Small and medium fabrication shops weld frames, brackets and tanks in batches, and cannot find enough welders. They need a six-axis arc welding robot arm on its own pedestal, which stands beside a welding table and carries its torch and wire feeder. It is a middle-priced product: cost matters, but so do steady seams.

The shop is indoors, with spatter and grinding dust. The torch cable must not catch on clamps or workpieces. Welding current must stay out of the arm. The arm must not drop when power fails, and its three large axes must not run past their range if the control fails. Grease is changed with the robot bolted down, and a failed motor is changed without pulling the arm's cables.

The controller cabinet exists and feeds 220 V servo motors. The chosen torch has a 24 mm cable entering on its axis, a 44 mm pilot bore, four M4 screws on an 84 mm circle and a 4 mm dowel on the same circle.

| Target | Value |
|---|---|
| Yearly volume | 400 |
| Payload at the tool flange | 6 kg |
| Reach, base axis to wrist centre | 1,455 mm |
| Axis speeds, base to tool | 230, 200, 230, 430, 430, 630 °/s |
| Wire feeder carried on the arm | up to 15 kg |
| Welding current | 350 A, by a cable 17 mm thick |
| Turn of the base | at least 300° |
| Turn of the torch about its mount | at least 360° |
| Repeatability | ±0.1 mm |
| Shoulder axis above the floor | 850 to 1,100 mm |
| Foot on the floor | within 500 x 500 mm; M16 anchors on a 330 mm square |
| Mass with pedestal and feeder | at most 300 kg |

## Design

The hard case is the arm stretched level with 6 kg at its end and a 15 kg feeder on its elbow. The other hard thing is the cabling: a 24 mm torch cable that may not snag, and a stiff 350 A cable that must follow a base turning 300° or more.

I set the shoulder 170 mm forward of the base axis, the upper arm at 614 mm, and the wrist centre 640 mm ahead of and 200 mm above the elbow axis. Stretched, that gives 170 + 614 + √(640² + 200²) = 1,455 mm. The 200 mm offset puts the forearm's roll axis above the elbow drive, so the torch cable can run almost straight from the feeder through the roll axis.

**What the stretched arm asks**

With estimated masses, the moment about the shoulder is upper arm 32 kg x 0.28 m, elbow 22 x 0.70, forearm 9 x 1.09, wrist 3 x 1.28, payload 6 x 1.48, with its centre 100 mm beyond the flange, and feeder 15 x 0.54. That is 55 kg·m, or about 540 N·m. The cycloidal reducer I choose for the shoulder (J2) is rated at 412 N·m with a peak of 1,029. Its 2 kW motor needs 540 / (121 x 0.8) = 5.6 N·m of its 6.4. So the motor can hold the pose, but the reducer is over its rating near full stretch. A balancer would cure that, at the price of another mechanism beside the shoulder. The next reducer up would widen the turret. Welding is mostly done with a bent arm, so the model keeps this one, and I name the overload below.

The base (J1) gets the same motor and reducer. The stretched arm has about 68 kg·m² about the base axis, so the peak torque brings it to 230°/s in 68 x 4.0 / 1,029 = 0.26 s. The elbow (J3) holds about 130 N·m at worst, against 167 rated, from a 750 W motor. With the hand bent square, 6 kg at 200 mm and the wrist's own weight ask some 13 N·m of J5, rated at 17, and a little more of J4, rated at 35. A load 50 mm off the tool axis asks 3 N·m of J6, rated at 10.

These loads settle the materials. Each kilogram at the wrist costs the shoulder 1.28 x 9.81 = 12.6 N·m, so elbow, forearm and wrist are aluminium A356. Base, turret and upper arm are ductile iron, where stiffness matters more than mass.

The upper arm stands on one side of both joints. A forked arm would twist less, but needs a second bearing at each end and a wider shoulder. With its middle 123 mm off the centre plane, the single arm carries about 55 x 9.81 x 0.123 = 66 N·m of twist, which a closed hollow section of 7 mm wall takes at under 1 MPa of shear. The leads of the outer motors run inside that hollow.

**Getting the cables through**

A torch cable tied outside the forearm would wind round the wrist as the torch turns. I lead it through the middle instead. J4 is a large-bore strain-wave unit, with its 200 W motor beside the axis and a 30:48 belt. A tube of 44 mm bore, which turns only with the forearm, lies inside the 50 mm hollow input shaft and keeps the cables off that fast surface. The tool flange has a 44 mm bore too.

This forbids a motor on the J6 axis. A J6 motor on the wrist head would add 0.65 kg there and flex its leads with every wrist move. Both 100 W wrist motors therefore lie across the bridge of a forked forearm. J5 goes by a 14:22 belt to a 50:1 strain-wave unit in one fork tip. J6 goes by two belts, a bevel pair on the J5 axis and an 18:70 spur pair, 40.5:1 in all. J6 turns when J5 does, and the controller must cancel that. Shims set the bevels, and a sprung scissor gear takes up the spur pair's play with 4 x 15 N x 29 mm = 1.7 N·m. Beyond that its springs give way and the play returns, and the load 50 mm off the axis asks 3 N·m, so they must become stiffer.

At the base, I could use a hollow reducer with the motor offset. Four 20 mm cable sleeves need at least a 48 mm bore, plus an extra gear stage, and the welding cable would twist through the whole turn in a short height. I put the motor on the axis and let the four spring-steel sleeves roll round the reducer inside the base drum, on a bend of about 60 mm. The base can then turn ±170°.

From the turret the leads of J3 to J6 cross the shoulder in a 36 mm fabric sleeve. The welding cable stays outside, clipped to the turret and upper arm, and ends at the feeder. A 17 mm phenolic adapter behind the torch, an 8 mm acetal plate under the feeder and insulating bushes on its screws keep the current out of the castings.

**Making 400 a year**

At this volume sand casting suits the links: patterns are affordable, cores give the cable ways, and only joint faces, seats and holes are machined. Die-casting tools would not pay, and welded links would need as many machined seats. In return the castings want draft, even walls and somewhere to clamp. Thin flat covers and brackets are laser-cut steel. Motor flanges, shafts and the tool flange are turned. Motors with brakes, reducers, bearings, bevel pair, belts, feeder and torch are bought.

The pedestal is a weldment: a 200 mm square tube of 8 mm wall between a 440 mm foot and a 370 mm top plate, 525 mm high. The top plate is faced after welding.

Each large reducer's output is centred by a seat, clocked by one diamond pin and driven by the grip of its screws. Two round pins as well as a seat would fight over their spacing. For J1 and J2, six M14 screws at an estimated 85 kN, with friction 0.1 at 49 mm mean radius, hold 2,500 N·m against 1,029. The feeder bracket is 5 mm S355. At its seat screws 150 N x 96 mm bends a net width of 83 mm, which is 42 MPa.

**Building and keeping it**

Turret and base are joined through the J1 reducer first and bolted to the pedestal. Then come the J1 motor, the J2 drive, the upper arm, the elbow with its drives, the forearm, and the wrist with its gears and belts. The harness goes in from the connector box, whose inner plate has open slots for the finished sleeves. Covers close on gaskets.

J1's grease drains to a plug in the edge of the base flange. The wrist motors' leads part at coded plugs on a hatch under the bridge. The folded arm's centre of mass lies above the two lifting eyes, so it needs a third sling, at a thread on the elbow.

**Check against the brief**

The changes named here are not yet in the model that follows, and all of them hold up its release.

- Volume: not shown yet; the chosen processes suit 400 a year, but the hours of machining and assembly are to be worked out.
- Reach: met, 1,455 mm.
- Payload 6 kg: missed at full stretch. At rest every axis holds it within peak torque, but J2 exceeds its rated torque there, 540 against 412 N·m, which costs reducer life. It must become the next reducer up, in a wider turret, unless a sum of its life over the hardest welding cycle clears it.
- Speeds: to be tested. J1 needs 230 / 6 x 121 = 4,640 rpm and J4 5,730 rpm, while the motors' rated power and torque imply about 3,000. They are therefore ordered by their top speed as well: 5,000 rpm for J1 to J3 and 6,000 for J4 to J6.
- Feeder 15 kg: met at rest for the bracket, with 42 MPa when level and about 60 when the elbow tips, against a yield of 355; J2's overload includes this feeder, and fast moves are to be tested.
- 350 A: missed for the cable's bend in the base; the rest is to be tested. The cable's rating leaves little to spare, 365 A enclosed for 95 mm². Its bend in the base is only a little over three times its thickness, so its heating in the sleeve and its flexing life are to be tested. A moving cable of this size usually asks for five times, 85 mm, so the base drum must grow wider and taller, and the pedestal shorter by the same height.
- Base turn: met, 340°. Torch turn: met, 420°; the torch cable's life under that twist is to be tested.
- Repeatability: to be tested, with the stiffer scissor springs in place.
- Shoulder height: met, 525 + 450 = 975 mm.
- Foot: met, 440 mm square on the given anchors.
- Mass: to be added up again. The model comes to an estimated 150 + 82 + 9 = 241 kg. With the heaviest feeder, and an arm of 166 kg if every link comes out as heavy as I assumed for the torques, it is about 267. That leaves 33 kg for what the larger J2 reducer, turret and base drum add.
- Torch fit: met, with a 43.97 mm spigot for the 44 mm pilot, four M4 threads and a 4 mm dowel on the 84 mm circle, and a 36 mm bore for the 24 mm cable. Torch cable: it runs inside forearm and wrist, but the fork is open below, and ahead of the bridge also above, so snagging there is to be tested.
- Insulation from welding current: met in layout; to be tested.
- Power failure: every motor has a brake; holding is to be tested.
- Overrun: J1 to J3 have stops. J1's soft steel pin bends in a full-speed hit of somewhat over 500 J and is then renewed. It overlaps its block by only 10 mm, so whether it still catches as its tip lifts is to be worked out; if not, the block must be taller. All three stops are to be tested. J4 to J6 rely on the control's limits.
- Spatter and dust: to be tested.
- Grease change: met in layout for J1 to J3 and the wrist's gears; missed for the strain-wave units of J4 and J5, which have no grease ports. Both need a port in and one out, to be worked out with their maker. Motor change: missed for J4, whose motor and belt come out only after the torch cable and the wrist leads are drawn back out of the roll axis; met in layout for the others. The hatch in the elbow's rear plate must grow until J4's motor passes, with the belt left behind; its room beside the bearing and the feeder has to be worked out. J2's and J3's brakes leave with their motors and the arm would drop, so it must first be slung or propped; a plate on the turret beside J2's motor and one on the belt hatch above J3's say so.
- Cost: not costed.
- Controller: all six motors are for its 220 V; whether it can cancel J6's turn with J5 is a question for the buyer, still unanswered.

Two more weak spots remain. With the forearm swung fully up and back, the fabric sleeve bends to an estimated 54 mm radius, which is tight for 36 mm. The loose bundle inside helps, but this stays open: more slack or a moved grommet must ease the bend, unless a flexing test clears it. The elbow's neck has a heavy place that may hold a void, so the first castings are to be X-rayed.

design.py (build123d, millimetres) builds the pieces and their assembly, and ends with product, the parts list, where each made piece names the folder of its shop programs. Part 1 of 5:

FILE: design.py
"""Six-axis hollow-wrist arc welding robot, 1,455 mm reach, 6 kg, on its pedestal."""
import math
from bisect import bisect
from functools import cache
from itertools import accumulate
from typing import NamedTuple

from build123d import *


# ---------------------------------------------------------------- axes
PEDESTAL_H = 525
SHOULDER_X, SHOULDER_Z = 170, 450
UPPER_ARM, ELBOW_RISE, FOREARM, HAND = 614, 200, 640, 100
POSE = {"J1": 144, "J2": 75, "J3": -48, "J4": -43, "J5": 87, "J6": -20}
LIMITS = {"J1": (-170, 170), "J2": (-90, 155), "J3": (-150, 85), "J4": (-150, 150), "J5": (-105, 135), "J6": (-210, 210)}

# ---------------------------------------------------------------- screws and fits
PITCH = {3: 0.5, 4: 0.7, 5: 0.8, 6: 1, 8: 1.25, 10: 1.5, 12: 1.75, 14: 2, 16: 2, 25: 1.5, 32: 1.5}  # M25 and M32 are the cable glands' fine threads
TAP_DRILL = {3: 2.5, 4: 3.3, 5: 4.2, 6: 5, 8: 6.8, 10: 8.5, 12: 10.2, 14: 12, 16: 14, 25: 23.5}
CLEAR = {3: 3.4, 4: 4.5, 5: 5.5, 6: 6.6, 8: 9, 10: 11, 12: 13.5, 14: 15.5, 16: 18, 25: 25.5, 32: 32.5}
CAP_HEAD = {3: (5.5, 2.5), 4: (7, 3), 5: (8.5, 4), 6: (10, 5), 8: (13, 6), 10: (16, 8), 12: (18, 10), 14: (21, 12)}  # ISO 4762: head, key
BUTTON_HEAD = {3: (5.7, 1.65, 2), 4: (7.6, 2.2, 2.5), 5: (9.5, 2.75, 3), 6: (10.5, 3.3, 4)}  # ISO 7380: head, height, key
M16_FLATS, M16_HEAD, M16_NUT, M16_WASHER = 24, 10, 14.8, (17, 30, 3)
GLAND, LOOP_GLAND, HOSE_D, GAS_D, LOOP_D, SLEEVE_D = 25, 32, 17, 6, 20, 36
GLAND_SIZE = {GLAND: (30, HOSE_D), LOOP_GLAND: (36, LOOP_D)}  # across flats, bore
CLIP_SPAN = {HOSE_D: 42, LOOP_D: 36, SLEEVE_D: 52}
BONDED_SEAL = {5: (5.7, 9, 1), 6: (6.7, 11, 1)}  # under the input gears' screws, in the grease
CARRIER_WASHER = {10: (10.5, 16, 1.5), 14: (15, 22, 1.5)}  # hardened and serrated; they bear the full preload of a class 12.9 screw
M4_WASHER, M6_NUT = (4.3, 9, 0.8), (6, 10, 5.2)
GASKET, FOAM = (1, 0.8), (3, 2)  # as cut, and squeezed: rubber on machined faces, foam on cast ones
COLLAR_WALL, GROMMET_L = 6, 10  # a cast collar and a grommet line each hole that leads pass
ZERO_PIN, WRIST_ZERO_PIN = 6, 4  # at an axis's zero a gauge pin passes from one link into the other
BUFFER, BUFFER_GRIP, BUFFER_SCREW = (32, 24), 12, 12  # J2's and J3's stops, with the screw's head sunk in the polyurethane
OVERRUN = 1.5  # degrees from an axis's limit to its stop
FACE_CORD, FACE_GROOVE = 2, (2.5, 1.6)  # O-ring under a reducer's carrier; its groove's width and depth
DRILL_POINT = 140
LEAD_IN = 0.5
SLIP, LARGE_SLIP = 0.03, 0.1  # off the diameter of a spigot that is pushed home by hand; of a large or hardened one
PRESS, SEAT_PLAY = 0.01, 0.02  # a bearing's ring is tight where it turns against its load; the other ring slides in, on retaining compound
DIAMOND_LAND, DIAMOND_PLAY = 0.2, 0.05  # a diamond pin's lands, as a share of its diameter, and the play over them
DIAMOND_GRIP = 0.02  # its shank is ground over size, ISO 286 p6, for a hole reamed H7
PLAY = 0.1  # between the fixed and the moving part of a bought unit

# ---------------------------------------------------------------- pedestal
PLATE_T, FOOT_W, TOP_W, ANCHOR_GRID, ANCHOR_L = 20, 440, 370, 330, 80
TOP_T = PLATE_T - 2  # faced after welding
COLUMN_W, COLUMN_WALL, COLUMN_R, COLUMN_H = 200, 8, 20, PEDESTAL_H - PLATE_T - TOP_T
VENT_D, PEDESTAL_EARTH = 60, (140, 170)
GUSSET_T, GUSSET_LAND, GUSSET_SPAN = 10, 16, 112
LOW_GUSSET, HIGH_GUSSET = (105, 138), (75, 155)  # reach, height

# ---------------------------------------------------------------- base
BASE_W, BASE_T, BASE_GRID = 330, 20, 276
DRUM_R, DRUM_H, DRUM_WALL = 160, 149, 7
NECK_W, BOX_W, BOX_H, BOX_Y, BOX_WALL = 210, 280, 135, (168, 325), 8
DECK_Z, DECK_DISH, J1_FACE = (5, 16), (75, 95, 12), 34  # the deck; the dish under it: radii, height; the reducer's output face
J1_ROW_TURN = 90  # the carrier's bolts leave the way free for the grease
WELL_X, WELL_SLANT = -51, 50  # J1's grease leaves by a well that slants under the carrier's O-ring
DRAIN_Z, DRAIN_RIB, DRAIN_FACE, DRAIN_L = 8, 18, 1.5 - BASE_W / 2, 83  # and through a rib, to a plug in the flange's edge
BASE_DOWELS, BASE_DOWEL_D, BASE_DOWEL_DEPTH = [(100, -148), (-100, 148)], 12, 14
DOWEL_SLOT_PLAY, DOWEL_SLOT_TRAVEL = 0.05, 2  # the second dowel enters a slot, ISO 286 E8 wide, that points at the first
STOP_R, STOP_Z, STOP_PIN, STOP_PAD = 187, (138, 180), (25, 80), (35, 28)  # its radius; its tip and root; pin; sleeve
STOP_BLOCK, ZERO_R = (22, 208), 230  # width, end; J1's zero holes
NECK_Y, NECK_PLATE, NECK_SCREW_X = BOX_Y[0] + BOX_WALL + 2, (218, 13, 62, 3), 98.5  # the harness plate: its seat; width, from z, to z, thickness
# J1's four loops roll two abreast and two each way round, between the turret's hub and the drum's wall
LANES, LOOP_LOW, LOOP_HIGH, LOOP_BEND = (112, 133), DECK_Z[1] + LOOP_D / 2, 147, 142  # radii; lower and upper run; degrees from the box to the bend, with J1 at zero
LOOP_X, LOOP_Z, ENTRY_R = (22, 66), 38, 64  # their glands in the harness plate, and the bend from there into the lane
LOOPS = {"welding": (-1, 0), "power A": (-1, 1), "signal": (1, 0), "power B": (1, 1)}  # way round, lane
SHELF_R, SHELF_Z, SHELF_T, SHELF_HALF = (104, 150), 133, 2, 42  # carries the upper runs over the neck: radii, underside, thickness, degrees each way
SHELF_LIP, SHELF_BEND, SHELF_SCREW_R = (22, 42), (30, 6), 145  # its ends: length, width; they are folded down: degrees, radius
SHELF_LEDGE = (138, 120, 38)  # cast in the drum: from this radius, from z, degrees each way
PANEL_T = 4
PLUG_X, PLUG_SIZE, PLUG_SCREWS = (100, 42), (43, 93), (32, 83)  # size 10 B rectangular plugs
INLET_X, INLET_Z, EARTH_Z = -8, (45, 98), 75  # welding cable, gas; earth stud
EARTH_WASHER = (6.4, 11, 0.7)  # serrated: it bites through the paint and locks the stud
BASE_EARTH, EARTH_BOSS, EARTH_RIB = (71, 296, 30), (18, 20), 17  # on the box's floor; its boss: width, length; the top of the rib that feeds it
HATCH_X, HATCH_W, HATCH_T, HATCH_SCREWS = -76, 96, 2, 84  # battery hatch
BOARD, BOARD_HOLES, BOARD_PLUG_Y, STANDOFF_L = (68, 68, 1.6), 60, -25, 8
CELL_Y, CELL_PEG, CELL_PEG_D = (16.5, -2), (23.25, 6), 2.64  # two holders for AA cells


class Cycloid(NamedTuple):
    """A two-stage cycloidal reducer; z runs from its output face to the motor."""
    flange: float
    circle: float
    screw: int
    nose: float
    tail: float
    carrier: float
    bolt: int
    rows: tuple  # the two rows of three bolts: from the axis, pitch
    hub: tuple  # input gear: hub, stem
    seal: tuple
    dowel: int


class Servo(NamedTuple):
    """An AC servo motor; its flange face is z = 0 and its shaft points to +z."""
    frame: float
    corners: float
    spigot: tuple
    circle: float
    screw: int
    flange: float
    shaft: tuple
    lengths: tuple  # stator, brake, encoder
    plug: float


# ---------------------------------------------------------------- drives
MAIN = Cycloid(190, 175, 8, 160, 140, 140, 14, (44, 28), (40, 24), (40, 58, 8), 10)  # size 40 E
SMALL = Cycloid(145, 135, 6, 124, 105, 105, 10, (35, 20), (30, 18), (30, 47, 7), 8)  # size 20 E
CASE_Z, COLLAR_Z, WALL_Z, MOTOR_Z = (7, 31, 55), 65, 85, 87  # nose, flange and tail; then the motor flange's collar, the casting's wall, the motor's face
CASE_SCREWS, PILOT, CYCLOID_RATIO = 16, 5, 121
DOWEL_TURN, DOWEL_L = 65, 20  # a carrier's dowel: degrees, length
SERVO_130 = Servo(130, 165, (110, 5), 145, 8, 12, (22, 55), (98, 32, 28), 32)
SERVO_80 = Servo(80, 104, (70, 3), 90, 6, 8, (19, 35), (88, 32, 24), 18)
SERVO_60 = Servo(60, 80, (50, 3), 70, 5, 7, (14, 30), (62, 31, 22), 12)
SERVO_40 = Servo(40, 54, (30, 2.5), 46, 4, 5, (8, 25), (55, 28, 20), 6)  # with flying leads
MOTOR_KEY = {22: (6, 2.5), 19: (6, 2.5), 14: (5, 2), 8: (3, 1.2)}  # by the shaft: width, and how far it stands out
KEY, KEY_SEAT = (3, 12), 1.8  # the loose keys, DIN 6885 A, as wide as the wrist motors' own: width, length; their seats' depth
WAVE_RATIO = 50
BELT_PITCH, BELT_LINE, BELT_W, BELT_T = 5, 0.57, 9, 1.7  # HTD 5M
GROOVE_R, GROOVE_DEPTH, TOOTH_TIP_R = 1.6, 2.2, 0.45
PULLEY_W, PULLEY_RIM = 11, 1.5
TEETH = {"J4 motor": 30, "J4": 48, "motor": 14, "J5": 22, "counter": 36, "J6": 34, "bevel pinion": 15, "bevel wheel": 25, "pinion": 18, "ring": 70}
MODULE, BACKLASH = 1, 0.04  # off each spur gear's teeth; the scissor gear takes it up
BEVEL_MODULE, BEVEL_FACE, BEVEL_BACKLASH, SHIM = 1.25, 6, 0.005, (8.1, 12, 0.3)  # lapped as a pair, and shimmed to 0.01 of play

# ---------------------------------------------------------------- turret
DISC_Z, TURRET_Z, TURRET_WALL = 152, (160, 283), 7
TURRET_Y, COVER_T = 150, 2.5
TURRET_PLAN = [(-212, -35, 25), (-138, -147, 14), (130, -147, 20), (166, -55, 30), (166, 55, 30), (130, 147, 20), (-138, 147, 14), (-212, 35, 25)]
TURRET_SIDE = [(-230, TURRET_Z[0]), (180, TURRET_Z[0]), (180, 178), (142, 190, 30), (58, TURRET_Z[1], 25), (-230, TURRET_Z[1])]
SIDE_COVER = [(-114, 181, 17), (97, 186, 22), (44, 262, 17), (-120, 268, 11)]
SIDE_SCREWS = [(-124, 268), (-47, 272), (40, 272), (96, 211), (82, 171), (0, 171), (-92, 171), (-124, 215)]
SIDE_WINDOW = [(-113, 182), (100, 182), (40, 260), (-113, 260)]
GLAND_AT, GAS_AT = (-85, 244), (22, 244)
LID = [(-208, -34, 22), (-136, -143, 10), (-86, -143, 8), (-86, -82, 10), (69, -82, 8), (69, 82, 8), (-86, 82, 10), (-86, 143, 8), (-136, 143, 10), (-208, 34, 22)]
LID_SCREWS = [(x, side * y) for x, y in ((-196, 30), (-130, 132), (-60, 76), (58, 76)) for side in (1, -1)]
LID_OPENING = (-189, 66, 68)  # from x, to x, half width
LID_LEDGE = (30, 72, 84, 250)  # carries the lid's front: from x, to x, half width, from z
LID_BAY = (-150, -100, 94)  # the opening is wider over the loops' clamps: from x, to x, half width
HUB_R, LOOP_ROOF, TURRET_FLOOR = 100, 158, 171  # hub and roof guide the loops
LOOP_WINDOW = (101, 144, 16, 58)  # the loops rise through it on either side: radii, from and to degrees from the back
CLAMP_AT, CLAMP_Z, CLAMP_SLOPE, RISE_R, LOOP_SQUEEZE = 21, 197, 60, 72, 0.5  # where they are clamped: degrees from the back, height, slope; their bend up to there
LOOP_BRACKET_R, LOOP_BRACKET_T, LOOP_BRACKET, LOOP_BRACKET_SCREWS = LANES[1] + LOOP_D / 2, 3, (48, 29, 43), (18, 14)  # its bracket: width, foot, height; screws: out, each way
SKIRT = (144.5, 148.5, 145)  # a labyrinth inside the drum's rim: radii, lower edge
EYE_AT = (-60, 118)
RING_R, RING_Y, RING_BACK, J2_FACE = 104, -90, 15, -112
WELL_R = 94
TOWER = [(165, 30, 160, -86, 92, 4, -50), (240, 60, 194, -88, 97, 4, -50), (295, 72, 220, -88, 97, 4, -50), (335, 76, 240, -88, 72, 4, -50), (368, 80, 250, -87, 0, 4, -50), (410, 84, 254, -85, -31, 4, -50)]
BUTTRESS = [(-80, 278), (110, 278), (110, 322), (60, 322, 60), (-80, 286)]
COVER_CLIP, COVER_CLIP_SCREW, COVER_CLIP_LEAN = (19, 2.5), 2, 25  # the welding cable's clip: reach, wall; it lies under this screw of the side cover, and leans forward
TOP_LUG, LOW_LUG, FRONT_LUG = 19, 122, 193  # degrees back from upright
TOP_LUG_Y, J2_ZERO_R = (-63, -41), RING_R + 19

# ---------------------------------------------------------------- upper arm; rows are z, x from, x to, y from, y to, fullness, parting
ARM_PARTING, ARM_WALL, ARM_FACE = -107, 7, -152
ARM = [(z, x0, x1, y0, -94, (7, 4.5), ARM_PARTING) for z, x0, x1, y0 in (
    (-4, -97, 97, -126), (60, -101, 91, -147), (130, -102, 74, ARM_FACE), (200, -101, 58, ARM_FACE), (290, -99, 47, ARM_FACE),
    (390, -96, 43, ARM_FACE), (480, -91, 50, ARM_FACE), (560, -84, 68, -149), (620, -76, 76, -143))]
SHOULDER_HUB, SHOULDER_BOSS, ELBOW_HUB, ELBOW_BOSS = (100, -93), (91, -148), (78, -71, -145), (56, -120)  # radius, y
J3_FACE, RECESS_Y, BOLT_GRIP, ROW_TURN = -88, -111, 19.5, 18
SHOULDER_RECESS = [(100, -30, 20), (-18, 140, 44), (-24, 98, 60), (-72, -30, 20)]
ELBOW_RECESS = [(10, 496, 14), (0, UPPER_ARM, 65), (-46, 496, 14)]
CLIP_AT, SLEEVE_CLIP_AT, SLEEVE_PAD = [(-15, 223), (-18, 431)], [(-18, 152), (-18, 500)], -108
PLUG_R = 50  # grease plug from the axis
J2_BUFFERS, J2_BUFFER_Y = [(178, 1), (140, -37.5)], -90  # on the arm's back: radius, degrees ahead of the arm
J2_LUG, J2_LUG_Y = (46, 16), (-84, -66)  # on the tower's flanks, square to the buffers' path: length, width
J3_BUFFER, J3_LUG, J3_ZERO_R = (99, 42), (102, -82), 92  # on the elbow: radius, degrees; the arm's lug that it meets: radius, y

# ---------------------------------------------------------------- elbow; x runs along the forearm
ELBOW_R, ELBOW_Y, ELBOW_WALL = 82, -68, 6
NECK = [(-48, -10, 62, -62, -8, 4, -36), (0, -10, 114, -64, -6, 4, -36), (52, 10, 162, -64, -4, 4, -36), (100, 42, 206, -64, 46, 4, -36), (150, 60, 236, -60, 62, 4, -36)]
HEAD = [(*row, ELBOW_RISE) for row in (
    (95, -100, 142, 112, 275, (4.4, 5)), (135, -104, 144, 110, 282, (4, 4.8)), (195, -104, 143, 108, 290, (3.4, 4.2)),
    (228, -99, 120, 107, 293, (2.7, 2.9)), (252, -91, 93, 109, 291, 2.1), (266, -83, 83, 117, 283, 2))]
BELT_BOX = [(-58, 126, 30), (60, 102, 50), (152, 102, 30), (152, 244, 30), (30, 270, 60), (-58, 270, 30)]
BELT_BOX_X, BELT_BOX_RIM, REAR_T = (45, 116), 14, 14
REAR_DOWEL = (5, 14)  # a round one beside J4's bearing, and a diamond pin at the plate's other end
FEEDER_SEAT, SEAT_SCREWS = (-66, 30, -64, 42, 92), [(x, y) for x in (-44, -4) for y in (-40, 24)]
J4_FACE, J4_SEAT, J4_BULKHEAD, J4_CASE, J4_OUTPUT = 272, 226, 206, (142, 130, 118), (100, 62, 84)  # case: flange, screws, spigot; output: face, screws, dowel
HEAD_AT_BULKHEAD = (J4_BULKHEAD, -103, 137, 108, 290, (3.2, 3.8), ELBOW_RISE)  # the core narrows with the head, and keeps its wall
NECK_FEED, NECK_FEED_Y = 18, (-58, 26)  # a wedge inside the head, through which the bulkhead feeds the neck's front wall
J4_MOTOR, J4_LEDGE, J4_BELT, J4_PLATE_SCREWS = (90, 173), 80, 63.5, [(y, z) for y in (-16, 16) for z in (-46, 46)]
MOTOR_PLATE_T, GUIDE_TUBE = 5, (48, 2)
OUTLET_Y, OUTLET_Z = -77, (238, 205)  # gas, wrist leads
SLING_X, SLING_PAD = 214, ELBOW_RISE + 101  # an M12 thread for the third sling's eye, above the folded arm's centre of mass
ELBOW_CLAMPS = [(-64, 66), (88, -14)]  # by these and the zero hole the casting is bolted to its fixture, round J3's bore
DRESS_HOLES = [(197, -97, 144), (223, -87, 139)]
J4_NOTCH = (77, 12, 8)  # a gauge key drops into two notches at J4's zero: from this radius, length, depth
BELT_WINDOW, BELT_HATCH_RIM = (60, 118, 122, 224), 10  # over J4's motor plate: from y, to y, from z, to z
WARNING, WARNING_AT = (60, 40, 0.5), [(12, 119), (89, 150)]  # stuck on the turret's top beside J2's motor (x, y), and on the belt hatch above J3's (y, z)
TUBE_BUSH, BUSH_PRESS = (48.2, 52, 58, 1.5), 0.08  # carries the guide tube's rear end: bore, outside, flange, its thickness
BRACKET_T, BRACKET_X, BRACKET_Y, BRACKET_LIP = 5, (-272, 16), (-79, 56), 30
BRACKET_WEB = [(BRACKET_X[0], 62), (-118, -8), (-82, -8), (-50, 62)]
BRACKET_HOLES = [(-170, 50, 40), (-106, 40, 54)]
FEEDER_SCREWS, INSULATOR_T, WIRE_Z = [(x, y) for x in (-190, -95) for y in (-36, 24)], 8, 188
SHOULDER_WASHER, FEEDER_WASHER = (6.2, 8, 18, 3), (6.4, 18, 1.6)  # keeps the feeder's screws off the bracket: bore, shank, flange, its thickness; steel over it

# ---------------------------------------------------------------- forearm
FORK = [(286, 14, 14), (445, -204, -220), (FOREARM, 0, 52), (440, -80, 200), (286, 92, 14)]
FORK_Y, FORK_GAP, FORK_MOUTH, FORK_STEP, FORK_RIM, FORK_WALL = 80, 50, 67, (500, 520), 11, 5
ROOT_X, BRIDGE = (268, 286), (440, 48)  # bridge: its end, its underside
ROOT_PAD, ROOT_WASHER, ROOT_DOWEL = (76, 288), (6.4, 13, 2), (6, 16)  # the root screws' faced seat: diameter, x; hardened washers
HOOD = [(268, -78, 78, -78, 78, 2, 0), (288, -77, 77, -70, 88, 2.3, 5), (318, -76, 76, -34, 98, 3, 30), (355, -74, 74, -6, 102, 4, 45), (425, -68, 68, 26, 102, 4, 60)]
FORK_COVER_H, FORK_COVER_WALL, FORK_COVER_GRIP, FORK_COVER_BOSS, FORK_SCREW_INSET = 22, 4, 6, 16, 6.5
FORK_SCREWS_NEAR = [(277, 52), (375, 12), (539, 2), (672, -34), (672, 34), (512, 101), (368, 109)]
FORK_SCREWS_FAR = [*FORK_SCREWS_NEAR[:2], (598, -21), *FORK_SCREWS_NEAR[3:]]  # clear of J5's belt
PANEL_PLATE, SIDE_PANEL_T = [(487, 36), (630, -22), (652, 35), (509, 93)], 0.8
J5_MOTOR, J6_MOTOR, COUNTER = (396, 71, 75), (326, -58, 75), (455, -58, 68)  # their seats
WRIST_PLATE_SCREWS, COUNTER_CIRCLE, COUNTER_T = [(-29, -3), (40, 7), (40, -7)], 66, 4
SEAT_WASHER = (4.3, 12, 1.6)  # bridges the wide holes in which the countershaft is set
J5_FACE, J5_CASE, J5_OUTPUT = 42, (82, 74, 65), (38, 25, 14)  # case: flange, screws, spigot; output: face, screws, pilot
OUTER_BELT, INNER_BELT = 83.5, 68.5  # where the pulleys' teeth begin
LEADS_X, LEAD_HATCH, LEAD_OPENING, LEAD_SCREWS, LEAD_PAD = 361, (62, 74), (30, 60), (48, 56), BRIDGE[1] - 3  # the hatch under the wrist motors
LEAD_GROMMET = (20, -19)  # its grommet, whose hole passes the plugs one by one: hole, y
LEAD_PLUG, LEAD_PLUG_SPOTS = (8, 12, 14, 8), [(x, z) for z in (15, 29) for x in (-5, 5)]  # width, height, length of socket and of plug; their places above the hatch
PLUG_BRACKET, PLUG_BRACKET_Y, PLUG_BRACKET_T, PLUG_BRACKET_SCREWS = (24, 20, 39), 8, 2, [(-6, 22), (6, 22)]  # width, foot, height
FORK_DRAIN, FORK_RIB = (485, -65, 10), [(462, 22), (476, 20), (474, 48), (470, 48)]
FORK_CLAMPS = [(315, 75), (408, 75), (545, 45)]  # the casting is bolted to its fixture here; the last pair is plugged afterwards
J5_ZERO = (40, 18)  # from the wrist's centre

# ---------------------------------------------------------------- wrist and torch; x runs along J6
HEAD_X, HEAD_FLATS, HEAD_CUT, END_T, END_CIRCLE = (48, 90), 124, 27, 7, 112
BEARING_END, BEARING_NIP, J6_ZERO = 88, 0.2, (0, 50)  # the end plate's spigot presses the bearing, and stands this far off the housing
CHEEK_Y, SPOT_FACE, BEVEL_BOX_Y, BEVEL_BOX_R, BEVEL_BORE = 31, 2, (-64, -22.5), 27, 35
TRUNNION_SCREWS = [(21 * math.cos(math.radians(a)), 21 * math.sin(math.radians(a))) for a in (60, 120, 240, 300)]
GEAR_X, SCISSOR_W, GEAR_END, J6_BEARING, GEAR_CIRCLE = 59, 4, 72, (60, 90, 13), 53
GEAR_SLEEVE, CIRCLIP = 50, (48.4, 54, 1.5)
SPRING_R, SPRING_D, SPRING_WIRE, SPRING_COILS, SPRING_L = 29, 3.5, 0.6, 7, (10, 8)  # free, fitted
SPRING_POCKET = (6, 8.6, 1.8, 1.25)  # half in each gear: width, length, depth, corner
# For fitting, the cone of a set screw in the ring gear enters a hole in the scissor gear, and winds it until the teeth are in line.
WIND_SCREW, WIND_AT, WIND_LEAD, WIND_KEY_HOLE = (3, 8), 90, 0.6, 2  # it lies behind a tool thread: degrees; the hole lies so many degrees further
PINION_Y = -MODULE * (TEETH["pinion"] + TEETH["ring"]) / 2
PINION_BEARINGS_X, WHEEL_PIN_X, WHEEL_PIN = (24, 49), 17, (3, 16, 0.6)  # spring pin: hole, length, wall
TOOL_SPIGOT, TOOL_BORE, TOOL_CIRCLE, TOOL_SHOULDER = 62, 44, 56, 70  # hollow-wrist tool flange: 62 h7, 8 x M4, dowel 4 H7
ADAPTER_D, ADAPTER_T, ADAPTER_GRIP, SENSOR_CIRCLE = 102, 17, 5.2, 84
SENSOR_PILOT, SENSOR_DOWEL, INSERT = (44, 3), (42, 0), (4, 8, 10)  # the torch is centred and clocked; inserts: thread, outer thread, length
SENSOR_L, NECK_L, NECK_BEND, NECK_R, NOZZLE_L = 164, 62, 45, 70, 70
B608, B686, B688, B6810, B6811 = (8, 22, 7), (6, 13, 5), (8, 16, 5), (50, 65, 7), (55, 72, 9)


# ================================================================ ways of drawing
WAYS = {"+X": (1, 0, 0), "-X": (-1, 0, 0), "+Y": (0, 1, 0), "-Y": (0, -1, 0), "+Z": (0, 0, 1), "-Z": (0, 0, -1),
        "/X": (math.sin(math.radians(WELL_SLANT)), 0, math.cos(math.radians(WELL_SLANT)))}
UPRIGHT = Plane((0, 0, 0), x_dir=(0, 0, 1), z_dir=(0, 1, 0))
CUT = Mode.SUBTRACT


def facing(way, at=(0, 0, 0)):
    return Plane(at, x_dir=(0, 1, 0) if way[1] == "X" else (1, 0, 0), z_dir=WAYS[way])


def polar(r, degrees):
    return r * math.cos(math.radians(degrees)), r * math.sin(math.radians(degrees))


def bolt_circle(d, count, first=0):
    return [polar(d / 2, first + 360 * k / count) for k in range(count)]


def square(w, h=None):
    return [(x * w / 2, y * (h or w) / 2) for x, y in ((1, 1), (-1, 1), (-1, -1), (1, -1))]


def spots(axis, level, points, about=(0, 0)):
    """Points in a plane across an axis; their two numbers are the other two axes, in the order x, y, z."""
    k = "XYZ".index(axis[-1])
    return [(*p[:k], level, *p[k:]) for p in ((u + about[0], v + about[1]) for u, v in points)]


def outline(corners):
    """A face from its corners: (x, y), or (x, y, radius)."""
    face = Face(Wire.make_polygon([c[:2] for c in corners]))
    for x, y, *radius in corners:
        if radius:
            face = face.fillet_2d(radius[0], [min(face.vertices(), key=lambda v: math.dist((v.X, v.Y), (x, y)))])
    return face


def oblong(x0, x1, y0, y1, r=0):
    return outline([(x, y, r) if r else (x, y) for x, y in ((x0, y0), (x1, y0), (x1, y1), (x0, y1))])


def centred(w, h, r=0):
    return oblong(-w / 2, w / 2, -h / 2, h / 2, r)


def disc(d, at=(0, 0)):
    return Face(Wire.make_circle(d / 2, Plane((*at, 0))))


def sector(r0, r1, start, end, corner=0):
    """A piece of a ring, between two angles."""
    arcs = [Edge.make_three_point_arc(*(polar(r, a) for a in (start, (start + end) / 2, end))) for r in (r0, r1)]
    face = Face(Wire([*arcs, *(Edge.make_line(polar(r0, a), polar(r1, a)) for a in (start, end))]))
    return face.fillet_2d(corner, face.vertices()) if corner else face


def wrap(circles, inset=0):
    """The face inside a band laid anticlockwise round circles (x, y, r); it passes inside those with a negative r."""
    circles = [(x, y, r - inset) for x, y, r in circles]
    pairs = list(zip(circles, circles[1:] + circles[:1]))
    normals = [math.degrees(math.atan2(b[1] - a[1], b[0] - a[0]) - math.acos((a[2] - b[2]) / math.dist(a[:2], b[:2]))) for a, b in pairs]
    on = lambda c, angle: Vector(c[:2]) + Vector(polar(c[2], angle))
    edges = []
    for (a, b), before, after in zip(pairs, normals[-1:] + normals, normals):
        turn = (after - before) % 360 - (360 if a[2] < 0 else 0)
        edges += [Edge.make_three_point_arc(on(a, before), on(a, before + turn / 2), on(a, after)), Edge.make_line(on(a, after), on(b, after))]
    return Face(Wire(edges))


def prism(face, axis, start, end, mode=Mode.ADD, draft=0):
    """Extrudes a face along an axis from start to end."""
    plane = {"X": Plane.YZ.offset(start), "Y": Plane.XZ.offset(-start), "Z": Plane.XY.offset(start)}[axis]
    way = Vector(WAYS["+" + axis]) * math.copysign(1, end - start)
    face = plane * face
    return extrude(face if face.normal_at().dot(way) > 0 else -face, abs(end - start), taper=draft, mode=mode)


def sloped(circles, start, end, inset, draft, mode=Mode.ADD):
    """The wrap of some circles, lofted along Y from start to end with draft."""
    lean = abs(end - start) * math.tan(math.radians(draft))
    return loft([Plane.XZ.offset(-start) * wrap(circles, inset), Plane.XZ.offset(-end) * wrap(circles, inset + lean)], ruled=True, mode=mode)


def spin(points, at=Plane.XY, mode=Mode.ADD):
    """Revolves corners (r, z) or (r, z, radius) about a plane's normal."""
    return revolve(at.location * (Plane.XZ * outline(points)), Axis(at.origin, at.z_dir), mode=mode)


def on_edge(face, points):
    """The points of a face's outline that lie nearest to those given."""
    return [tuple(round(v, 1) for v in tuple(face.outer_wire().closest_points(Vector(p))[0])[:2]) for p in points]


def shrunk(corners, by):
    return offset(outline(corners), -by, kind=Kind.INTERSECTION, mode=Mode.PRIVATE).face()


def rim(part, axis, end):
    """The edges of a part at its low (0) or high (-1) end."""
    return part.edges().group_by(getattr(Axis, axis))[end]


class Turned(NamedTuple):
    """A round piece along z: steps of (diameter, up to z) outside and inside, with its edges broken."""
    start: float
    outside: list
    inside: list = []
    edge: float = LEAD_IN

    def chain(self, sign):
        steps, points = self.outside if sign > 0 else self.inside or [(0, self.outside[-1][1])], []
        for k, (d, end) in enumerate(steps):
            begin = steps[k - 1][1] if k else self.start
            rises = [sign * (d - steps[j][0]) / 2 if 0 <= j < len(steps) else 9 for j in (k - 1, k + 1)]
            first, last = (min(self.edge, rise / 2) if rise > 0 and d else 0 for rise in rises)
            points += [(d / 2 - sign * first, begin), (d / 2, begin + first), (d / 2, end - last), (d / 2 - sign * last, end)]
        return list(dict.fromkeys(points))

    def revolve(self, at=Plane.XY, mode=Mode.ADD):
        return spin(self.chain(1) + self.chain(-1)[::-1], at, mode)


def round_steps(steps, gap=PLAY / 2):
    """The bore in which steps of (diameter, up to z) turn with a gap."""
    nexts = [d for d, _ in steps[1:]] + [steps[-1][0]]
    return [(d + 2 * gap, z + math.copysign(gap, d - n) * (d != n)) for (d, z), n in zip(steps, nexts)]


class Cut(NamedTuple):
    """Like holes, cut from one side. kind: tap, drill, ream, pocket (flat floor), seat (a pocket that fits), groove (for an O-ring) or slot."""
    name: str
    kind: str
    way: str
    spots: list
    d: float
    depth: float
    above: float = 0  # metal that stands over the mouth
    beyond: float = 1  # the drill goes this much deeper than the reamer
    run: tuple = ()  # from a slot's one end to its other

    @property
    def drilled(self):
        """How deep the drill's full diameter goes."""
        return self.depth + (2 * PITCH[self.d] if self.kind == "tap" else self.beyond if self.kind == "ream" else 0)

    def profile(self):
        r, top = self.d / 2, self.above + 0.01
        if self.kind == "groove":
            return [(r + side * FACE_GROOVE[0] / 2, z) for side, z in ((-1, top), (1, top), (1, -self.depth), (-1, -self.depth))]
        if self.kind in ("pocket", "seat"):
            mouth = [(r + LEAD_IN, top), (r + LEAD_IN, 0), (r, -LEAD_IN)] if self.kind == "seat" else [(r, top)]
            return [(0, top), *mouth, (r, -self.depth), (0, -self.depth)]
        core = TAP_DRILL[self.d] / 2 if self.kind == "tap" else r - 0.1 if self.kind == "ream" and self.beyond else r
        point = core / math.tan(math.radians(DRILL_POINT / 2))
        step = [(r, -self.depth), (core, -self.depth)] if core < r else []
        return [(0, top), (r, top), *step, (core, -self.drilled), (0, -self.drilled - point)]

    def places(self, lift=0):
        return [facing(self.way, spot).offset(lift).location for spot in self.spots]


def cuts(*features):
    return {f[0]: Cut(*f) for f in features}


def machine(features):
    """Cuts holes, pockets and seats from the part that is being built."""
    for feature in features.values():
        if feature.kind == "slot":
            end = tuple(facing(feature.way).to_local_coords(Vector(feature.run)))[:2]
            tool = prism(wrap([(0, 0, feature.d / 2), (*end, feature.d / 2)]), "Z", feature.above + 0.01, -feature.depth, Mode.PRIVATE)
        else:
            tool = spin(feature.profile(), mode=Mode.PRIVATE)
        add([tool.moved(place) for place in feature.places()], mode=CUT, clean=False)


def section(x, y0, y1, z0, z1, fullness, mid):
    """An outline across X, widest at height mid and drafted from there. Fullness 2 is an ellipse, 6 nearly square."""
    y, half, edges = (y0 + y1) / 2, (y1 - y0) / 2, []
    for high, power in zip((z1 - mid, z0 - mid), fullness):
        lean = math.tan(math.radians(1.5)) * abs(high)
        turns = [k * math.pi / 400 for k in range(401)]
        rise = [abs(math.sin(t)) ** (2 / power) if 0 < k < 400 else 0 for k, t in enumerate(turns)]
        fine = [Vector(x, y + (half - lean * r) * math.copysign(abs(math.cos(t)) ** (2 / power), math.cos(t)), mid + high * r) for t, r in zip(turns, rise)]
        run = [0, *accumulate((b - a).length for a, b in zip(fine, fine[1:]))]
        marks = [(bisect(run, s := run[-1] * k / 12) - 1, s) for k in range(1, 12)]
        points = [fine[0], *(fine[i] + (fine[i + 1] - fine[i]) * ((s - run[i]) / (run[i + 1] - run[i])) for i, s in marks), fine[-1]]
        ends = [Vector(0, -lean, way * high).normalized() * (run[-1] / 12) for way in (1, -1)]
        edges.append(Edge.make_spline(points, ends, parameters=list(range(13)), scale=False))
    return Wire(edges)


def flowing(rows, wall=0, at=Plane.XY, count=14):
    """A smooth solid lofted through rows (x, y0, y1, z0, z1, fullness, mid); with a wall, the room inside it."""
    rows = [(x, y0 + wall, y1 - wall, z0 + wall, z1 - wall, *(n if isinstance(n, tuple) else (n, n)), mid) for x, y0, y1, z0, z1, n, mid in rows]
    steps = [math.hypot(b[0] - a[0], max(abs(v - u) for u, v in zip(a[1:5], b[1:5]))) for a, b in zip(rows, rows[1:])]
    rates = [[(v - u) / h for u, v in zip(a, b)] for a, b, h in zip(rows, rows[1:], steps)]
    slopes = [rates[0], *([2 * p * q / (p + q) if p * q > 0 else 0 for p, q in zip(a, b)] for a, b in zip(rates, rates[1:])), rates[-1]]
    wires = []
    for i in range(count):
        s, k = i * sum(steps) / (count - 1), 0
        while k < len(steps) - 1 and s > steps[k]:
            s, k = s - steps[k], k + 1
        t, h = s / steps[k], steps[k]
        r = [(1 + 2 * t) * (1 - t) ** 2 * a + t * (1 - t) ** 2 * h * p + t * t * (3 - 2 * t) * b + t * t * (t - 1) * h * q for a, b, p, q in zip(rows[k], rows[k + 1], slopes[k], slopes[k + 1])]
        wires.append(at * section(*r[:5], r[5:7], r[7]))
    return Solid.make_loft(wires)


def casting(skin, rooms, features):
    """A cast piece: its skin, less the cored rooms, machined."""
    with BuildPart() as piece:
        add(skin)
        for room in rooms:
            add(room, mode=CUT, clean=False)
        machine(features)
    return piece.part


def plate(face, thickness, features={}):
    with BuildPart() as piece:
        prism(face, "Z", 0, thickness)
        machine(features)
    return piece.part


def angle_section(foot, height, t):
    """Across a bracket that is bent square on a radius of one thickness; its heel is at the origin."""
    return outline([(0, 0, 2 * t), (foot, 0), (foot, t), (t, t, t), (t, height), (0, height)])


def turned(shape, features={}):
    with BuildPart() as piece:
        shape.revolve()
        machine(features)
    return piece.part


def pierced(face, *holes):
    """A sketch less round holes, given as (diameter, points)."""
    with BuildSketch() as sketch:
        add(face)
        for d, points in holes:
            with Locations(*points):
                Circle(d / 2, mode=CUT)
    return sketch.sketch.face()


def carrier_bolts(unit, turn=0):
    rows = [(side * unit.rows[0], k * unit.rows[1]) for side in (1, -1) for k in (-1, 0, 1)]
    return [tuple(Vector(p).rotate(Axis.Z, turn))[:2] for p in rows]


def carrier_dowels(unit, turn=0, count=1):
    """The seat centres a carrier, one diamond pin clocks it, and the bolts' grip carries its torque."""
    return bolt_circle(round(0.78 * unit.carrier), count, DOWEL_TURN + turn)


def ahead_of_upright(r, degrees):
    return polar(r, 90 - degrees)


class Port(NamedTuple):
    """A cored hole for leads, with a collar whose face is at; way points out of the casting."""
    at: tuple
    way: tuple
    d: float
    collar: float
    depth: float
    bore: float  # of its grommet

    @property
    def plane(self):
        return Plane(self.at, z_dir=self.way)

    def add_collar(self):
        extrude(self.plane * disc(self.d + 2 * COLLAR_WALL), -self.collar)

    def add_hole(self):
        extrude(self.plane.offset(5) * disc(self.d), -self.depth - 5)


def gasket(edge, opening, screws, size, land=0):
    """A cover's outline, less its opening; land keeps a ring round each screw."""
    with BuildSketch() as sketch:
        add(edge)
        add(opening, mode=CUT)
        if land:
            with Locations(*screws):
                Circle(land / 2)
        with Locations(*screws):
            Circle(CLEAR[size] / 2, mode=CUT)
    return sketch.sketch.face()


def face_seal(unit):
    """The middle diameter of the O-ring round the carrier's bolts."""
    return round(0.92 * unit.carrier)


def vent_ports(servo):
    """The grease ports on either side of the motor."""
    return bolt_circle(servo.frame + 13, 2, 90)


def case_screws(unit):
    return bolt_circle(unit.circle, CASE_SCREWS, 180 / CASE_SCREWS)


# ================================================================ pedestal: a MIG weldment
FOOT_CUTS = cuts(("anchor holes", "drill", "+Z", spots("Z", PLATE_T, square(ANCHOR_GRID)), CLEAR[16], PLATE_T + 1))
TOP_CUTS = cuts(("bolt holes", "drill", "+Z", spots("Z", TOP_T, square(BASE_GRID)), CLEAR[16], TOP_T + 1),
                ("dowel holes", "ream", "+Z", spots("Z", TOP_T, BASE_DOWELS), BASE_DOWEL_D, TOP_T + 1),
                ("earth thread", "tap", "-Z", spots("Z", 0, [PEDESTAL_EARTH]), 6, 12))


def pedestal_blank(width):
    return pierced(oblong(-width / 2, width / 2, -width / 2, width / 2, 6), (VENT_D, [(0, 0)]))


def make_foot_plate():
    return plate(pedestal_blank(FOOT_W), PLATE_T, FOOT_CUTS)


def make_top_plate():
    return plate(pedestal_blank(TOP_W), TOP_T, TOP_CUTS)


def make_column():
    with BuildPart() as column:
        with BuildSketch():
            RectangleRounded(COLUMN_W, COLUMN_W, COLUMN_R)
            RectangleRounded(COLUMN_W - 2 * COLUMN_WALL, COLUMN_W - 2 * COLUMN_WALL, COLUMN_R - COLUMN_WALL, mode=CUT)
        extrude(amount=COLUMN_H)
    return column.part


def make_gusset(size):
    reach, height = size
    clip = GUSSET_T  # the corner clears the column's weld
    return plate(outline([(clip, 0), (reach, 0), (reach, GUSSET_LAND), (GUSSET_LAND, height), (0, height), (0, clip)]), GUSSET_T)


# ================================================================ base
PANEL_SCREWS = [(x, BOX_H / 2 + z) for x in (-129, -18, 71, 129) for z in (-56, 56)]
NECK_SCREWS = [(side * NECK_SCREW_X, LOOP_Z) for side in (1, -1)]
SHELF_SCREWS = [polar(SHELF_SCREW_R, 90 + k * (SHELF_LEDGE[2] - 4)) for k in (-1, 0, 1)]
DOWEL_SLOT_RUN = (Vector(BASE_DOWELS[0]) - Vector(BASE_DOWELS[1])).normalized() * DOWEL_SLOT_TRAVEL

BASE_CUTS = cuts(
    ("drains", "drill", "-Z", spots("Z", DECK_Z[0], bolt_circle(sum(LANES), 2, 90)), 6.6, 14),
    ("reducer seat", "seat", "+Z", [(0, 0, J1_FACE + PILOT)], MAIN.carrier, PILOT),
    ("seal groove", "groove", "+Z", [(0, 0, J1_FACE)], face_seal(MAIN), FACE_GROOVE[1]),
    ("bolt faces", "pocket", "+Z", spots("Z", BASE_T, square(BASE_GRID)), 32, 2),
    ("bolt holes", "drill", "-Z", spots("Z", 0, square(BASE_GRID)), CLEAR[16], BASE_T + 1),
    ("dowel hole", "ream", "-Z", spots("Z", 0, BASE_DOWELS[:1]), BASE_DOWEL_D, BASE_DOWEL_DEPTH),
    ("dowel slot", "slot", "-Z", [Vector(BASE_DOWELS[1]) - DOWEL_SLOT_RUN / 2], BASE_DOWEL_D + DOWEL_SLOT_PLAY, BASE_DOWEL_DEPTH, 0, 0, DOWEL_SLOT_RUN),
    ("carrier counterbores", "pocket", "-Z", spots("Z", DECK_DISH[2], carrier_bolts(MAIN, J1_ROW_TURN)), 23, 4.5),
    ("carrier holes", "drill", "-Z", spots("Z", DECK_DISH[2] + 4.5, carrier_bolts(MAIN, J1_ROW_TURN)), CLEAR[MAIN.bolt], 20),
    ("carrier dowel holes", "ream", "-Z", spots("Z", DECK_DISH[2], carrier_dowels(MAIN, J1_ROW_TURN)), MAIN.dowel, J1_FACE - DECK_DISH[2] + 1),
    ("grease well", "drill", "/X", [(WELL_X, 0, J1_FACE)], 8, 40, 6),
    ("drain face", "slot", "-Z", [(DRAIN_FACE - 10, -DRAIN_RIB / 2, 0)], 20, BASE_T + 0.5, 0, 0, (0, DRAIN_RIB, 0)),
    ("grease way", "drill", "-X", [(DRAIN_FACE, 0, DRAIN_Z)], TAP_DRILL[10], DRAIN_L),
    ("grease drain", "tap", "-X", [(DRAIN_FACE, 0, DRAIN_Z)], 10, 11),
    ("shelf threads", "tap", "+Z", spots("Z", SHELF_Z, SHELF_SCREWS), 4, 8),
    ("earth face", "pocket", "+Y", [Vector(BASE_EARTH) + (0, 1, 0)], EARTH_BOSS[0] + 2, 1),
    ("earth thread", "tap", "+Y", [BASE_EARTH], 6, 12),
    ("zero hole", "ream", "+Z", [(0, ZERO_R, DRUM_H)], ZERO_PIN, 12),
    ("plate threads", "tap", "+Y", spots("Y", NECK_Y, NECK_SCREWS), 5, 11),
    ("panel threads", "tap", "+Y", spots("Y", BOX_Y[1], PANEL_SCREWS), 5, 10))


@cache
def base_skin():
    with BuildPart() as base:
        prism(oblong(-BASE_W / 2, BASE_W / 2, -BASE_W / 2, BASE_W / 2, 12), "Z", 0, BASE_T, draft=2)
        fillet(rim(base, "Z", -1), 3)
        spin([(0, 10), (DRUM_R + 0.2, 10), (DRUM_R - 2.5, DRUM_H, 3), (0, DRUM_H)])
        with BuildPart():
            prism(oblong(-BOX_W / 2, BOX_W / 2, BOX_Y[0], BOX_Y[1] + 30, 10), "Z", 0, BOX_H, draft=1.2)
            fillet(edges().group_by(Axis.Z)[-1], 5)
            split(bisect_by=facing("-Y", (0, BOX_Y[1], 0)))
        prism(oblong(-NECK_W / 2, NECK_W / 2, 90, BOX_Y[0] + 20), "Z", 0, BOX_H - 6, draft=1.2)
        width, end = STOP_BLOCK
        prism(oblong(-width / 2 - 2, width / 2 + 2, DRUM_R - 8, ZERO_R + 15, 4), "Z", BOX_H - 7, STOP_Z[0] - 2, draft=2)
        prism(oblong(-width / 2 - 0.3, width / 2 + 0.3, DRUM_R - 7, end, 3), "Z", BOX_H - 1, DRUM_H - 1, draft=1)
        prism(oblong(-11, 11, ZERO_R - 13, ZERO_R + 13, 4), "Z", BOX_H - 1, DRUM_H, draft=3)  # J1's zero pad
    return base.part


@cache
def base_rooms():
    inner, half = DRUM_R - DRUM_WALL - 1, BOX_W / 2 - BOX_WALL - 1
    boss = MAIN.carrier / 2 + 8
    with BuildPart() as inside:
        spin([(0, J1_FACE + PILOT), (boss, J1_FACE + PILOT), (boss + 3, DECK_Z[1] + 8, 4), (HUB_R - 1, DECK_Z[1]), (inner + 1, DECK_Z[1], 6), (inner - 1, DRUM_H + 1), (0, DRUM_H + 1)])
        prism(oblong(-NECK_W / 2 + 12, NECK_W / 2 - 12, DECK_Z[1], SHELF_LEDGE[1], 8), "Y", 105, BOX_Y[0] + 20)
        prism(sector(SHELF_LEDGE[0], DRUM_R, 90 - SHELF_LEDGE[2], 90 + SHELF_LEDGE[2], 4), "Z", SHELF_LEDGE[1], SHELF_Z, CUT)
        with BuildPart() as box:
            prism(oblong(-half, half, BOX_WALL, BOX_H - BOX_WALL, 8), "Y", NECK_Y, BOX_Y[1] - 15)
            fillet(rim(box, "Y", 0) + rim(box, "Y", -1), 4)
        prism(oblong(-half + 10, half - 10, 20, BOX_H - 20, 6), "Y", BOX_Y[1] - 16, BOX_Y[1] + 1)
        (x, y, z), (width, length) = BASE_EARTH, EARTH_BOSS
        prism(oblong(x - width / 2, x + width / 2, -4, z + width / 2, width / 2 - 1), "Y", y + 1 - length, y + 1, CUT)
        prism(oblong(x - width / 2, x + width / 2, 0, EARTH_RIB), "Y", y, BOX_Y[1], CUT)
    with BuildPart() as below:
        spin([(0, -1), (147, -1), (145, DECK_Z[0], 3), (DECK_DISH[1], DECK_Z[0]), (DECK_DISH[0], DECK_DISH[2]), (0, DECK_DISH[2])])
        prism(oblong(-DRUM_R, WELL_X - 6, -DRAIN_RIB / 2, DRAIN_RIB / 2, 8), "Z", -2, DECK_Z[1], CUT)
    return inside.part, below.part


def make_base():
    return casting(base_skin(), base_rooms(), BASE_CUTS)


# ================================================================ turret
SHOULDER = (SHOULDER_X, SHOULDER_Z)
TOP_LUG_AT, LOW_LUG_AT, FRONT_LUG_AT = (tuple(Vector(SHOULDER) + Vector(polar(r, 90 + a)))[:2] for r, a in ((J2_ZERO_R, TOP_LUG), (RING_R + 6, LOW_LUG), (RING_R + 11, FRONT_LUG)))
STOP_BOSS = oblong(140, STOP_R + 25, -25, 25, 24)
LOOP_BRACKETS = {way: Rot(Z=180 + way * CLAMP_AT) * Pos(LOOP_BRACKET_R, 0, TURRET_FLOOR) for way in (1, -1)}
LOOP_BRACKET_HOLES = [(LOOP_BRACKET_SCREWS[0], side * LOOP_BRACKET_SCREWS[1]) for side in (1, -1)]
TURRET_CUTS = cuts(
    ("J1 bore", "seat", "-Z", [(0, 0, J1_FACE + COLLAR_Z)], MAIN.nose, WALL_Z - COLLAR_Z + 1),
    ("J1 threads", "tap", "-Z", spots("Z", J1_FACE + COLLAR_Z, case_screws(MAIN)), MAIN.screw, 23),
    ("J2 recess", "pocket", "-Y", spots("Y", RING_Y, [SHOULDER]), MAIN.flange + 2, J2_FACE + COLLAR_Z - RING_Y),
    ("J2 bore", "seat", "-Y", spots("Y", J2_FACE + COLLAR_Z, [SHOULDER]), MAIN.nose, WALL_Z - COLLAR_Z + 1),
    ("J2 threads", "tap", "-Y", spots("Y", J2_FACE + COLLAR_Z, case_screws(MAIN), SHOULDER), MAIN.screw, 23),
    ("cover threads", "tap", "-Y", spots("Y", -TURRET_Y, SIDE_SCREWS), 5, 12),
    ("zero hole", "ream", "-Y", spots("Y", TOP_LUG_Y[0], [TOP_LUG_AT]), ZERO_PIN, TOP_LUG_Y[1] - TOP_LUG_Y[0] + 1),
    ("stop bore", "seat", "-Z", [(STOP_R, 0, STOP_Z[1])], STOP_PIN[0] + SEAT_PLAY, STOP_Z[0] + STOP_PIN[1] - STOP_Z[1]),
    ("stop thread", "tap", "+X", [(STOP_R + 25, 0, STOP_Z[1] + 22)], 8, 16),
    ("lid threads", "tap", "+Z", spots("Z", TURRET_Z[1], LID_SCREWS), 5, 10),
    ("bracket threads", "tap", "+Z", [(bracket * Pos(*hole)).position for bracket in LOOP_BRACKETS.values() for hole in LOOP_BRACKET_HOLES], 6, 14),
    ("eye threads", "tap", "+Z", spots("Z", TURRET_Z[1], [EYE_AT, (EYE_AT[0], -EYE_AT[1])]), 12, 28),
    ("pointer hole", "ream", "+Z", [(-ZERO_R, 0, TURRET_Z[0] + 12)], ZERO_PIN, 12))
SLEEVE_PORT = Port((101, -115, 246.5), (0.8, 0, 0.6), 46, 22, 42, SLEEVE_D)
J2_PORT = Port((190, 62, 350), (0, 0, 1), 30, 32, 46, 15)


@cache
def turret_skin():
    with BuildPart() as turret:
        prism(outline(TURRET_PLAN), "Z", *TURRET_Z)
        prism(outline(TURRET_SIDE), "Y", -200, 200, Mode.INTERSECT)
        fillet(rim(turret, "Z", 0), 4)
        prism(wrap(SIDE_COVER), "Y", -TURRET_Y, -TURRET_Y + 8)
        spin([(0, J1_FACE + COLLAR_Z), (HUB_R - 1, J1_FACE + COLLAR_Z), (HUB_R, LOOP_ROOF, 5), (SKIRT[0], LOOP_ROOF, 5), (SKIRT[0], SKIRT[2]), (SKIRT[1], SKIRT[2]), (SKIRT[1], DISC_Z),
              (DRUM_R - 3, DISC_Z, 2), (DRUM_R - 3, TURRET_Z[0] + 2, 1.5), (0, TURRET_Z[0] + 2)])
        prism(STOP_BOSS, "Z", STOP_Z[1], STOP_Z[1] + 52)
        prism(oblong(*LID_LEDGE[:2], -LID_LEDGE[2], LID_LEDGE[2], 6), "Z", LID_LEDGE[3], TURRET_Z[1])
        prism(oblong(-246, -200, -15, 15, 5), "Z", TURRET_Z[0] + 1, TURRET_Z[0] + 12)  # J1's pointer
        prism(outline(BUTTRESS), "Y", 84, 93)
        with BuildPart():
            spin([(0, 0), (RING_R, 0, 2), (RING_R + 1, 20), (RING_R - 0.5, RING_BACK - RING_Y, 4), (0, RING_BACK - RING_Y)], facing("+Y", (SHOULDER_X, RING_Y, SHOULDER_Z)))
            prism(Pos(TOP_LUG_AT) * Rot(Z=TOP_LUG) * oblong(-15, 15, -26, 14, 3), "Y", *TOP_LUG_Y)
            prism(Pos(FRONT_LUG_AT) * Rot(Z=FRONT_LUG) * oblong(-8, 8, -14, 9, 4), "Y", RING_Y - 1, RING_Y + 14)
            prism(Pos(LOW_LUG_AT) * Rot(Z=LOW_LUG) * oblong(-13, 13, -14, 8, 4), "Y", RING_Y + 2, RING_Y + 22)
        add(flowing(TOWER, at=UPRIGHT))
        for (r, angle), limit, side in zip(J2_BUFFERS, LIMITS["J2"][::-1], (1, -1)):
            prism(Pos(SHOULDER) * Rot(Z=-angle - limit - side * OVERRUN) * Pos(side * (BUFFER[0] + J2_LUG[0]) / 2, r) * centred(*J2_LUG, 2), "Y", *J2_LUG_Y)
        SLEEVE_PORT.add_collar()
        J2_PORT.add_collar()
    return turret.part


def lid_opening(short=0):
    (x0, x1, half), (bay0, bay1, wide) = LID_OPENING, LID_BAY
    side = [(x1 - short, half, 18), (bay1, half, 8), (bay1, wide, 12), (bay0, wide, 12), (x0, half / 2, 18)]
    return outline(side + [(x, -y, r) for x, y, r in side[::-1]])


@cache
def turret_rooms():
    floor, roof = TURRET_FLOOR, TURRET_Z[1] - TURRET_WALL
    with BuildPart() as inside:
        prism(shrunk(TURRET_PLAN, TURRET_WALL), "Z", floor, roof)
        fillet(rim(inside, "Z", 0) + rim(inside, "Z", -1), 4)
        prism(shrunk(TURRET_SIDE, TURRET_WALL), "Y", -200, 200, Mode.INTERSECT)
        for side in (1, -1):
            prism(oblong(EYE_AT[0] - 15, EYE_AT[0] + 15, side * 102, side * 160, 10), "Z", roof - 17, roof + 1, CUT)
        prism(wrap(SIDE_COVER, -2), "Y", -TURRET_Y, -TURRET_Y + 16, CUT)
        prism(outline([(*corner, 10) for corner in SIDE_WINDOW]), "Y", -TURRET_Y - 4, -TURRET_Y + 17)
        prism(lid_opening(), "Z", floor + 2, TURRET_Z[1] + 45)
        for port in vent_ports(SERVO_130):  # a long key reaches J1's grease ports
            prism(disc(13, port), "Z", roof - 1, TURRET_Z[1] + 1)
        spin([(0, J1_FACE + WALL_Z), (WELL_R, J1_FACE + WALL_Z, 2), (WELL_R, floor + 1), (0, floor + 1)])
        for way in LOOP_BRACKETS:
            prism(sector(*LOOP_WINDOW[:2], *sorted(180 + way * a for a in LOOP_WINDOW[2:]), 8), "Z", DISC_Z - 1, floor + 1)
        SLEEVE_PORT.add_hole()
        J2_PORT.add_hole()
        spin([(0, J2_FACE + WALL_Z), (WELL_R, J2_FACE + WALL_Z), (WELL_R + 1, 60), (0, 60)], facing("+Y", (SHOULDER_X, 0, SHOULDER_Z)))
    with BuildPart() as tower:
        add(flowing([(178, *TOWER[0][1:]), *TOWER[1:3], (328, *TOWER[3][1:4], 62, *TOWER[3][5:]), (360, *TOWER[4][1:4], -4, *TOWER[4][5:])], 10, UPRIGHT, 10))
        prism(disc(2 * RING_R + 4, SHOULDER), "Y", -100, 100, CUT)
        prism(disc(44, (STOP_R, 0)), "Z", TURRET_Z[0], STOP_Z[1] + 52, CUT)
    return inside.part, tower.part


def make_turret():
    return casting(turret_skin(), turret_rooms(), TURRET_CUTS)


# ================================================================ upper arm
ELBOW = (0, UPPER_ARM)
J2_BUFFER_SPOTS, J2_ZERO_AT = [ahead_of_upright(*spot) for spot in J2_BUFFERS], ahead_of_upright(J2_ZERO_R, -TOP_LUG)
ARM_CUTS = cuts(
    ("J2 seat", "seat", "+Y", [(0, J2_FACE + PILOT, 0)], MAIN.carrier, PILOT),
    ("J3 seat", "seat", "+Y", spots("Y", J3_FACE + PILOT, [ELBOW]), SMALL.carrier, PILOT),
    ("J2 seal groove", "groove", "+Y", [(0, J2_FACE, 0)], face_seal(MAIN), FACE_GROOVE[1]),
    ("J3 seal groove", "groove", "+Y", spots("Y", J3_FACE, [ELBOW]), face_seal(SMALL), FACE_GROOVE[1]),
    ("J2 dowel holes", "ream", "+Y", spots("Y", J2_FACE, carrier_dowels(MAIN, ROW_TURN)), MAIN.dowel, 12),
    ("J3 dowel holes", "ream", "+Y", spots("Y", J3_FACE, carrier_dowels(SMALL), ELBOW), SMALL.dowel, 12),
    ("buffer faces", "pocket", "+Y", spots("Y", J2_BUFFER_Y + 2, J2_BUFFER_SPOTS), BUFFER[0] + 3, 2),
    ("buffer threads", "tap", "+Y", spots("Y", J2_BUFFER_Y, J2_BUFFER_SPOTS), BUFFER_SCREW, 16),
    ("J2 zero hole", "ream", "+Y", spots("Y", ARM[0][4], [J2_ZERO_AT]), ZERO_PIN, 12, 1),
    ("J3 zero hole", "ream", "+Y", spots("Y", J3_LUG[1], [(0, -J3_ZERO_R)], ELBOW), ZERO_PIN, 12),
    ("J2 counterbores", "pocket", "-Y", spots("Y", SHOULDER_BOSS[1], carrier_bolts(MAIN, ROW_TURN)), 23, J2_FACE - BOLT_GRIP - SHOULDER_BOSS[1]),
    ("J2 holes", "drill", "-Y", spots("Y", J2_FACE - BOLT_GRIP, carrier_bolts(MAIN, ROW_TURN)), CLEAR[MAIN.bolt], BOLT_GRIP + 1),
    ("J3 counterbores", "pocket", "-Y", spots("Y", ELBOW_BOSS[1], carrier_bolts(SMALL), ELBOW), 17, J3_FACE - BOLT_GRIP - ELBOW_BOSS[1]),
    ("J3 holes", "drill", "-Y", spots("Y", J3_FACE - BOLT_GRIP, carrier_bolts(SMALL), ELBOW), CLEAR[SMALL.bolt], BOLT_GRIP + 1),
    ("J2 grease port", "tap", "-Y", spots("Y", SHOULDER_BOSS[1], [polar(PLUG_R, ROW_TURN - 90)]), 10, 40),
    ("J3 grease port", "tap", "-Y", spots("Y", ELBOW_BOSS[1], [(0, 35)], ELBOW), 10, 36),
    ("clip threads", "tap", "-Y", spots("Y", ARM_FACE - 1.5, [(x + s * CLIP_SPAN[HOSE_D] / 2, z) for x, z in CLIP_AT for s in (1, -1)]), 6, 11),
    ("sleeve threads", "tap", "-Y", spots("Y", SLEEVE_PAD, [(x + s * CLIP_SPAN[SLEEVE_D] / 2, z) for x, z in SLEEVE_CLIP_AT for s in (1, -1)]), 6, 17))


def j3_stop_lug():
    """A sector on the arm's back, whose two ends meet the elbow's buffer."""
    r, angle = J3_BUFFER
    clear = OVERRUN + math.degrees(math.asin(BUFFER[0] / 2 / r))
    start, end = angle + LIMITS["J3"][1] + clear, angle + LIMITS["J3"][0] - clear + 360
    rim_points = [Vector(ELBOW) + Vector(ahead_of_upright(J3_LUG[0], a)) for a in (start, (start + end) / 2, end)]
    return Face(Wire([Edge.make_three_point_arc(*rim_points), Edge.make_line(rim_points[2], ELBOW), Edge.make_line(ELBOW, rim_points[0])]))
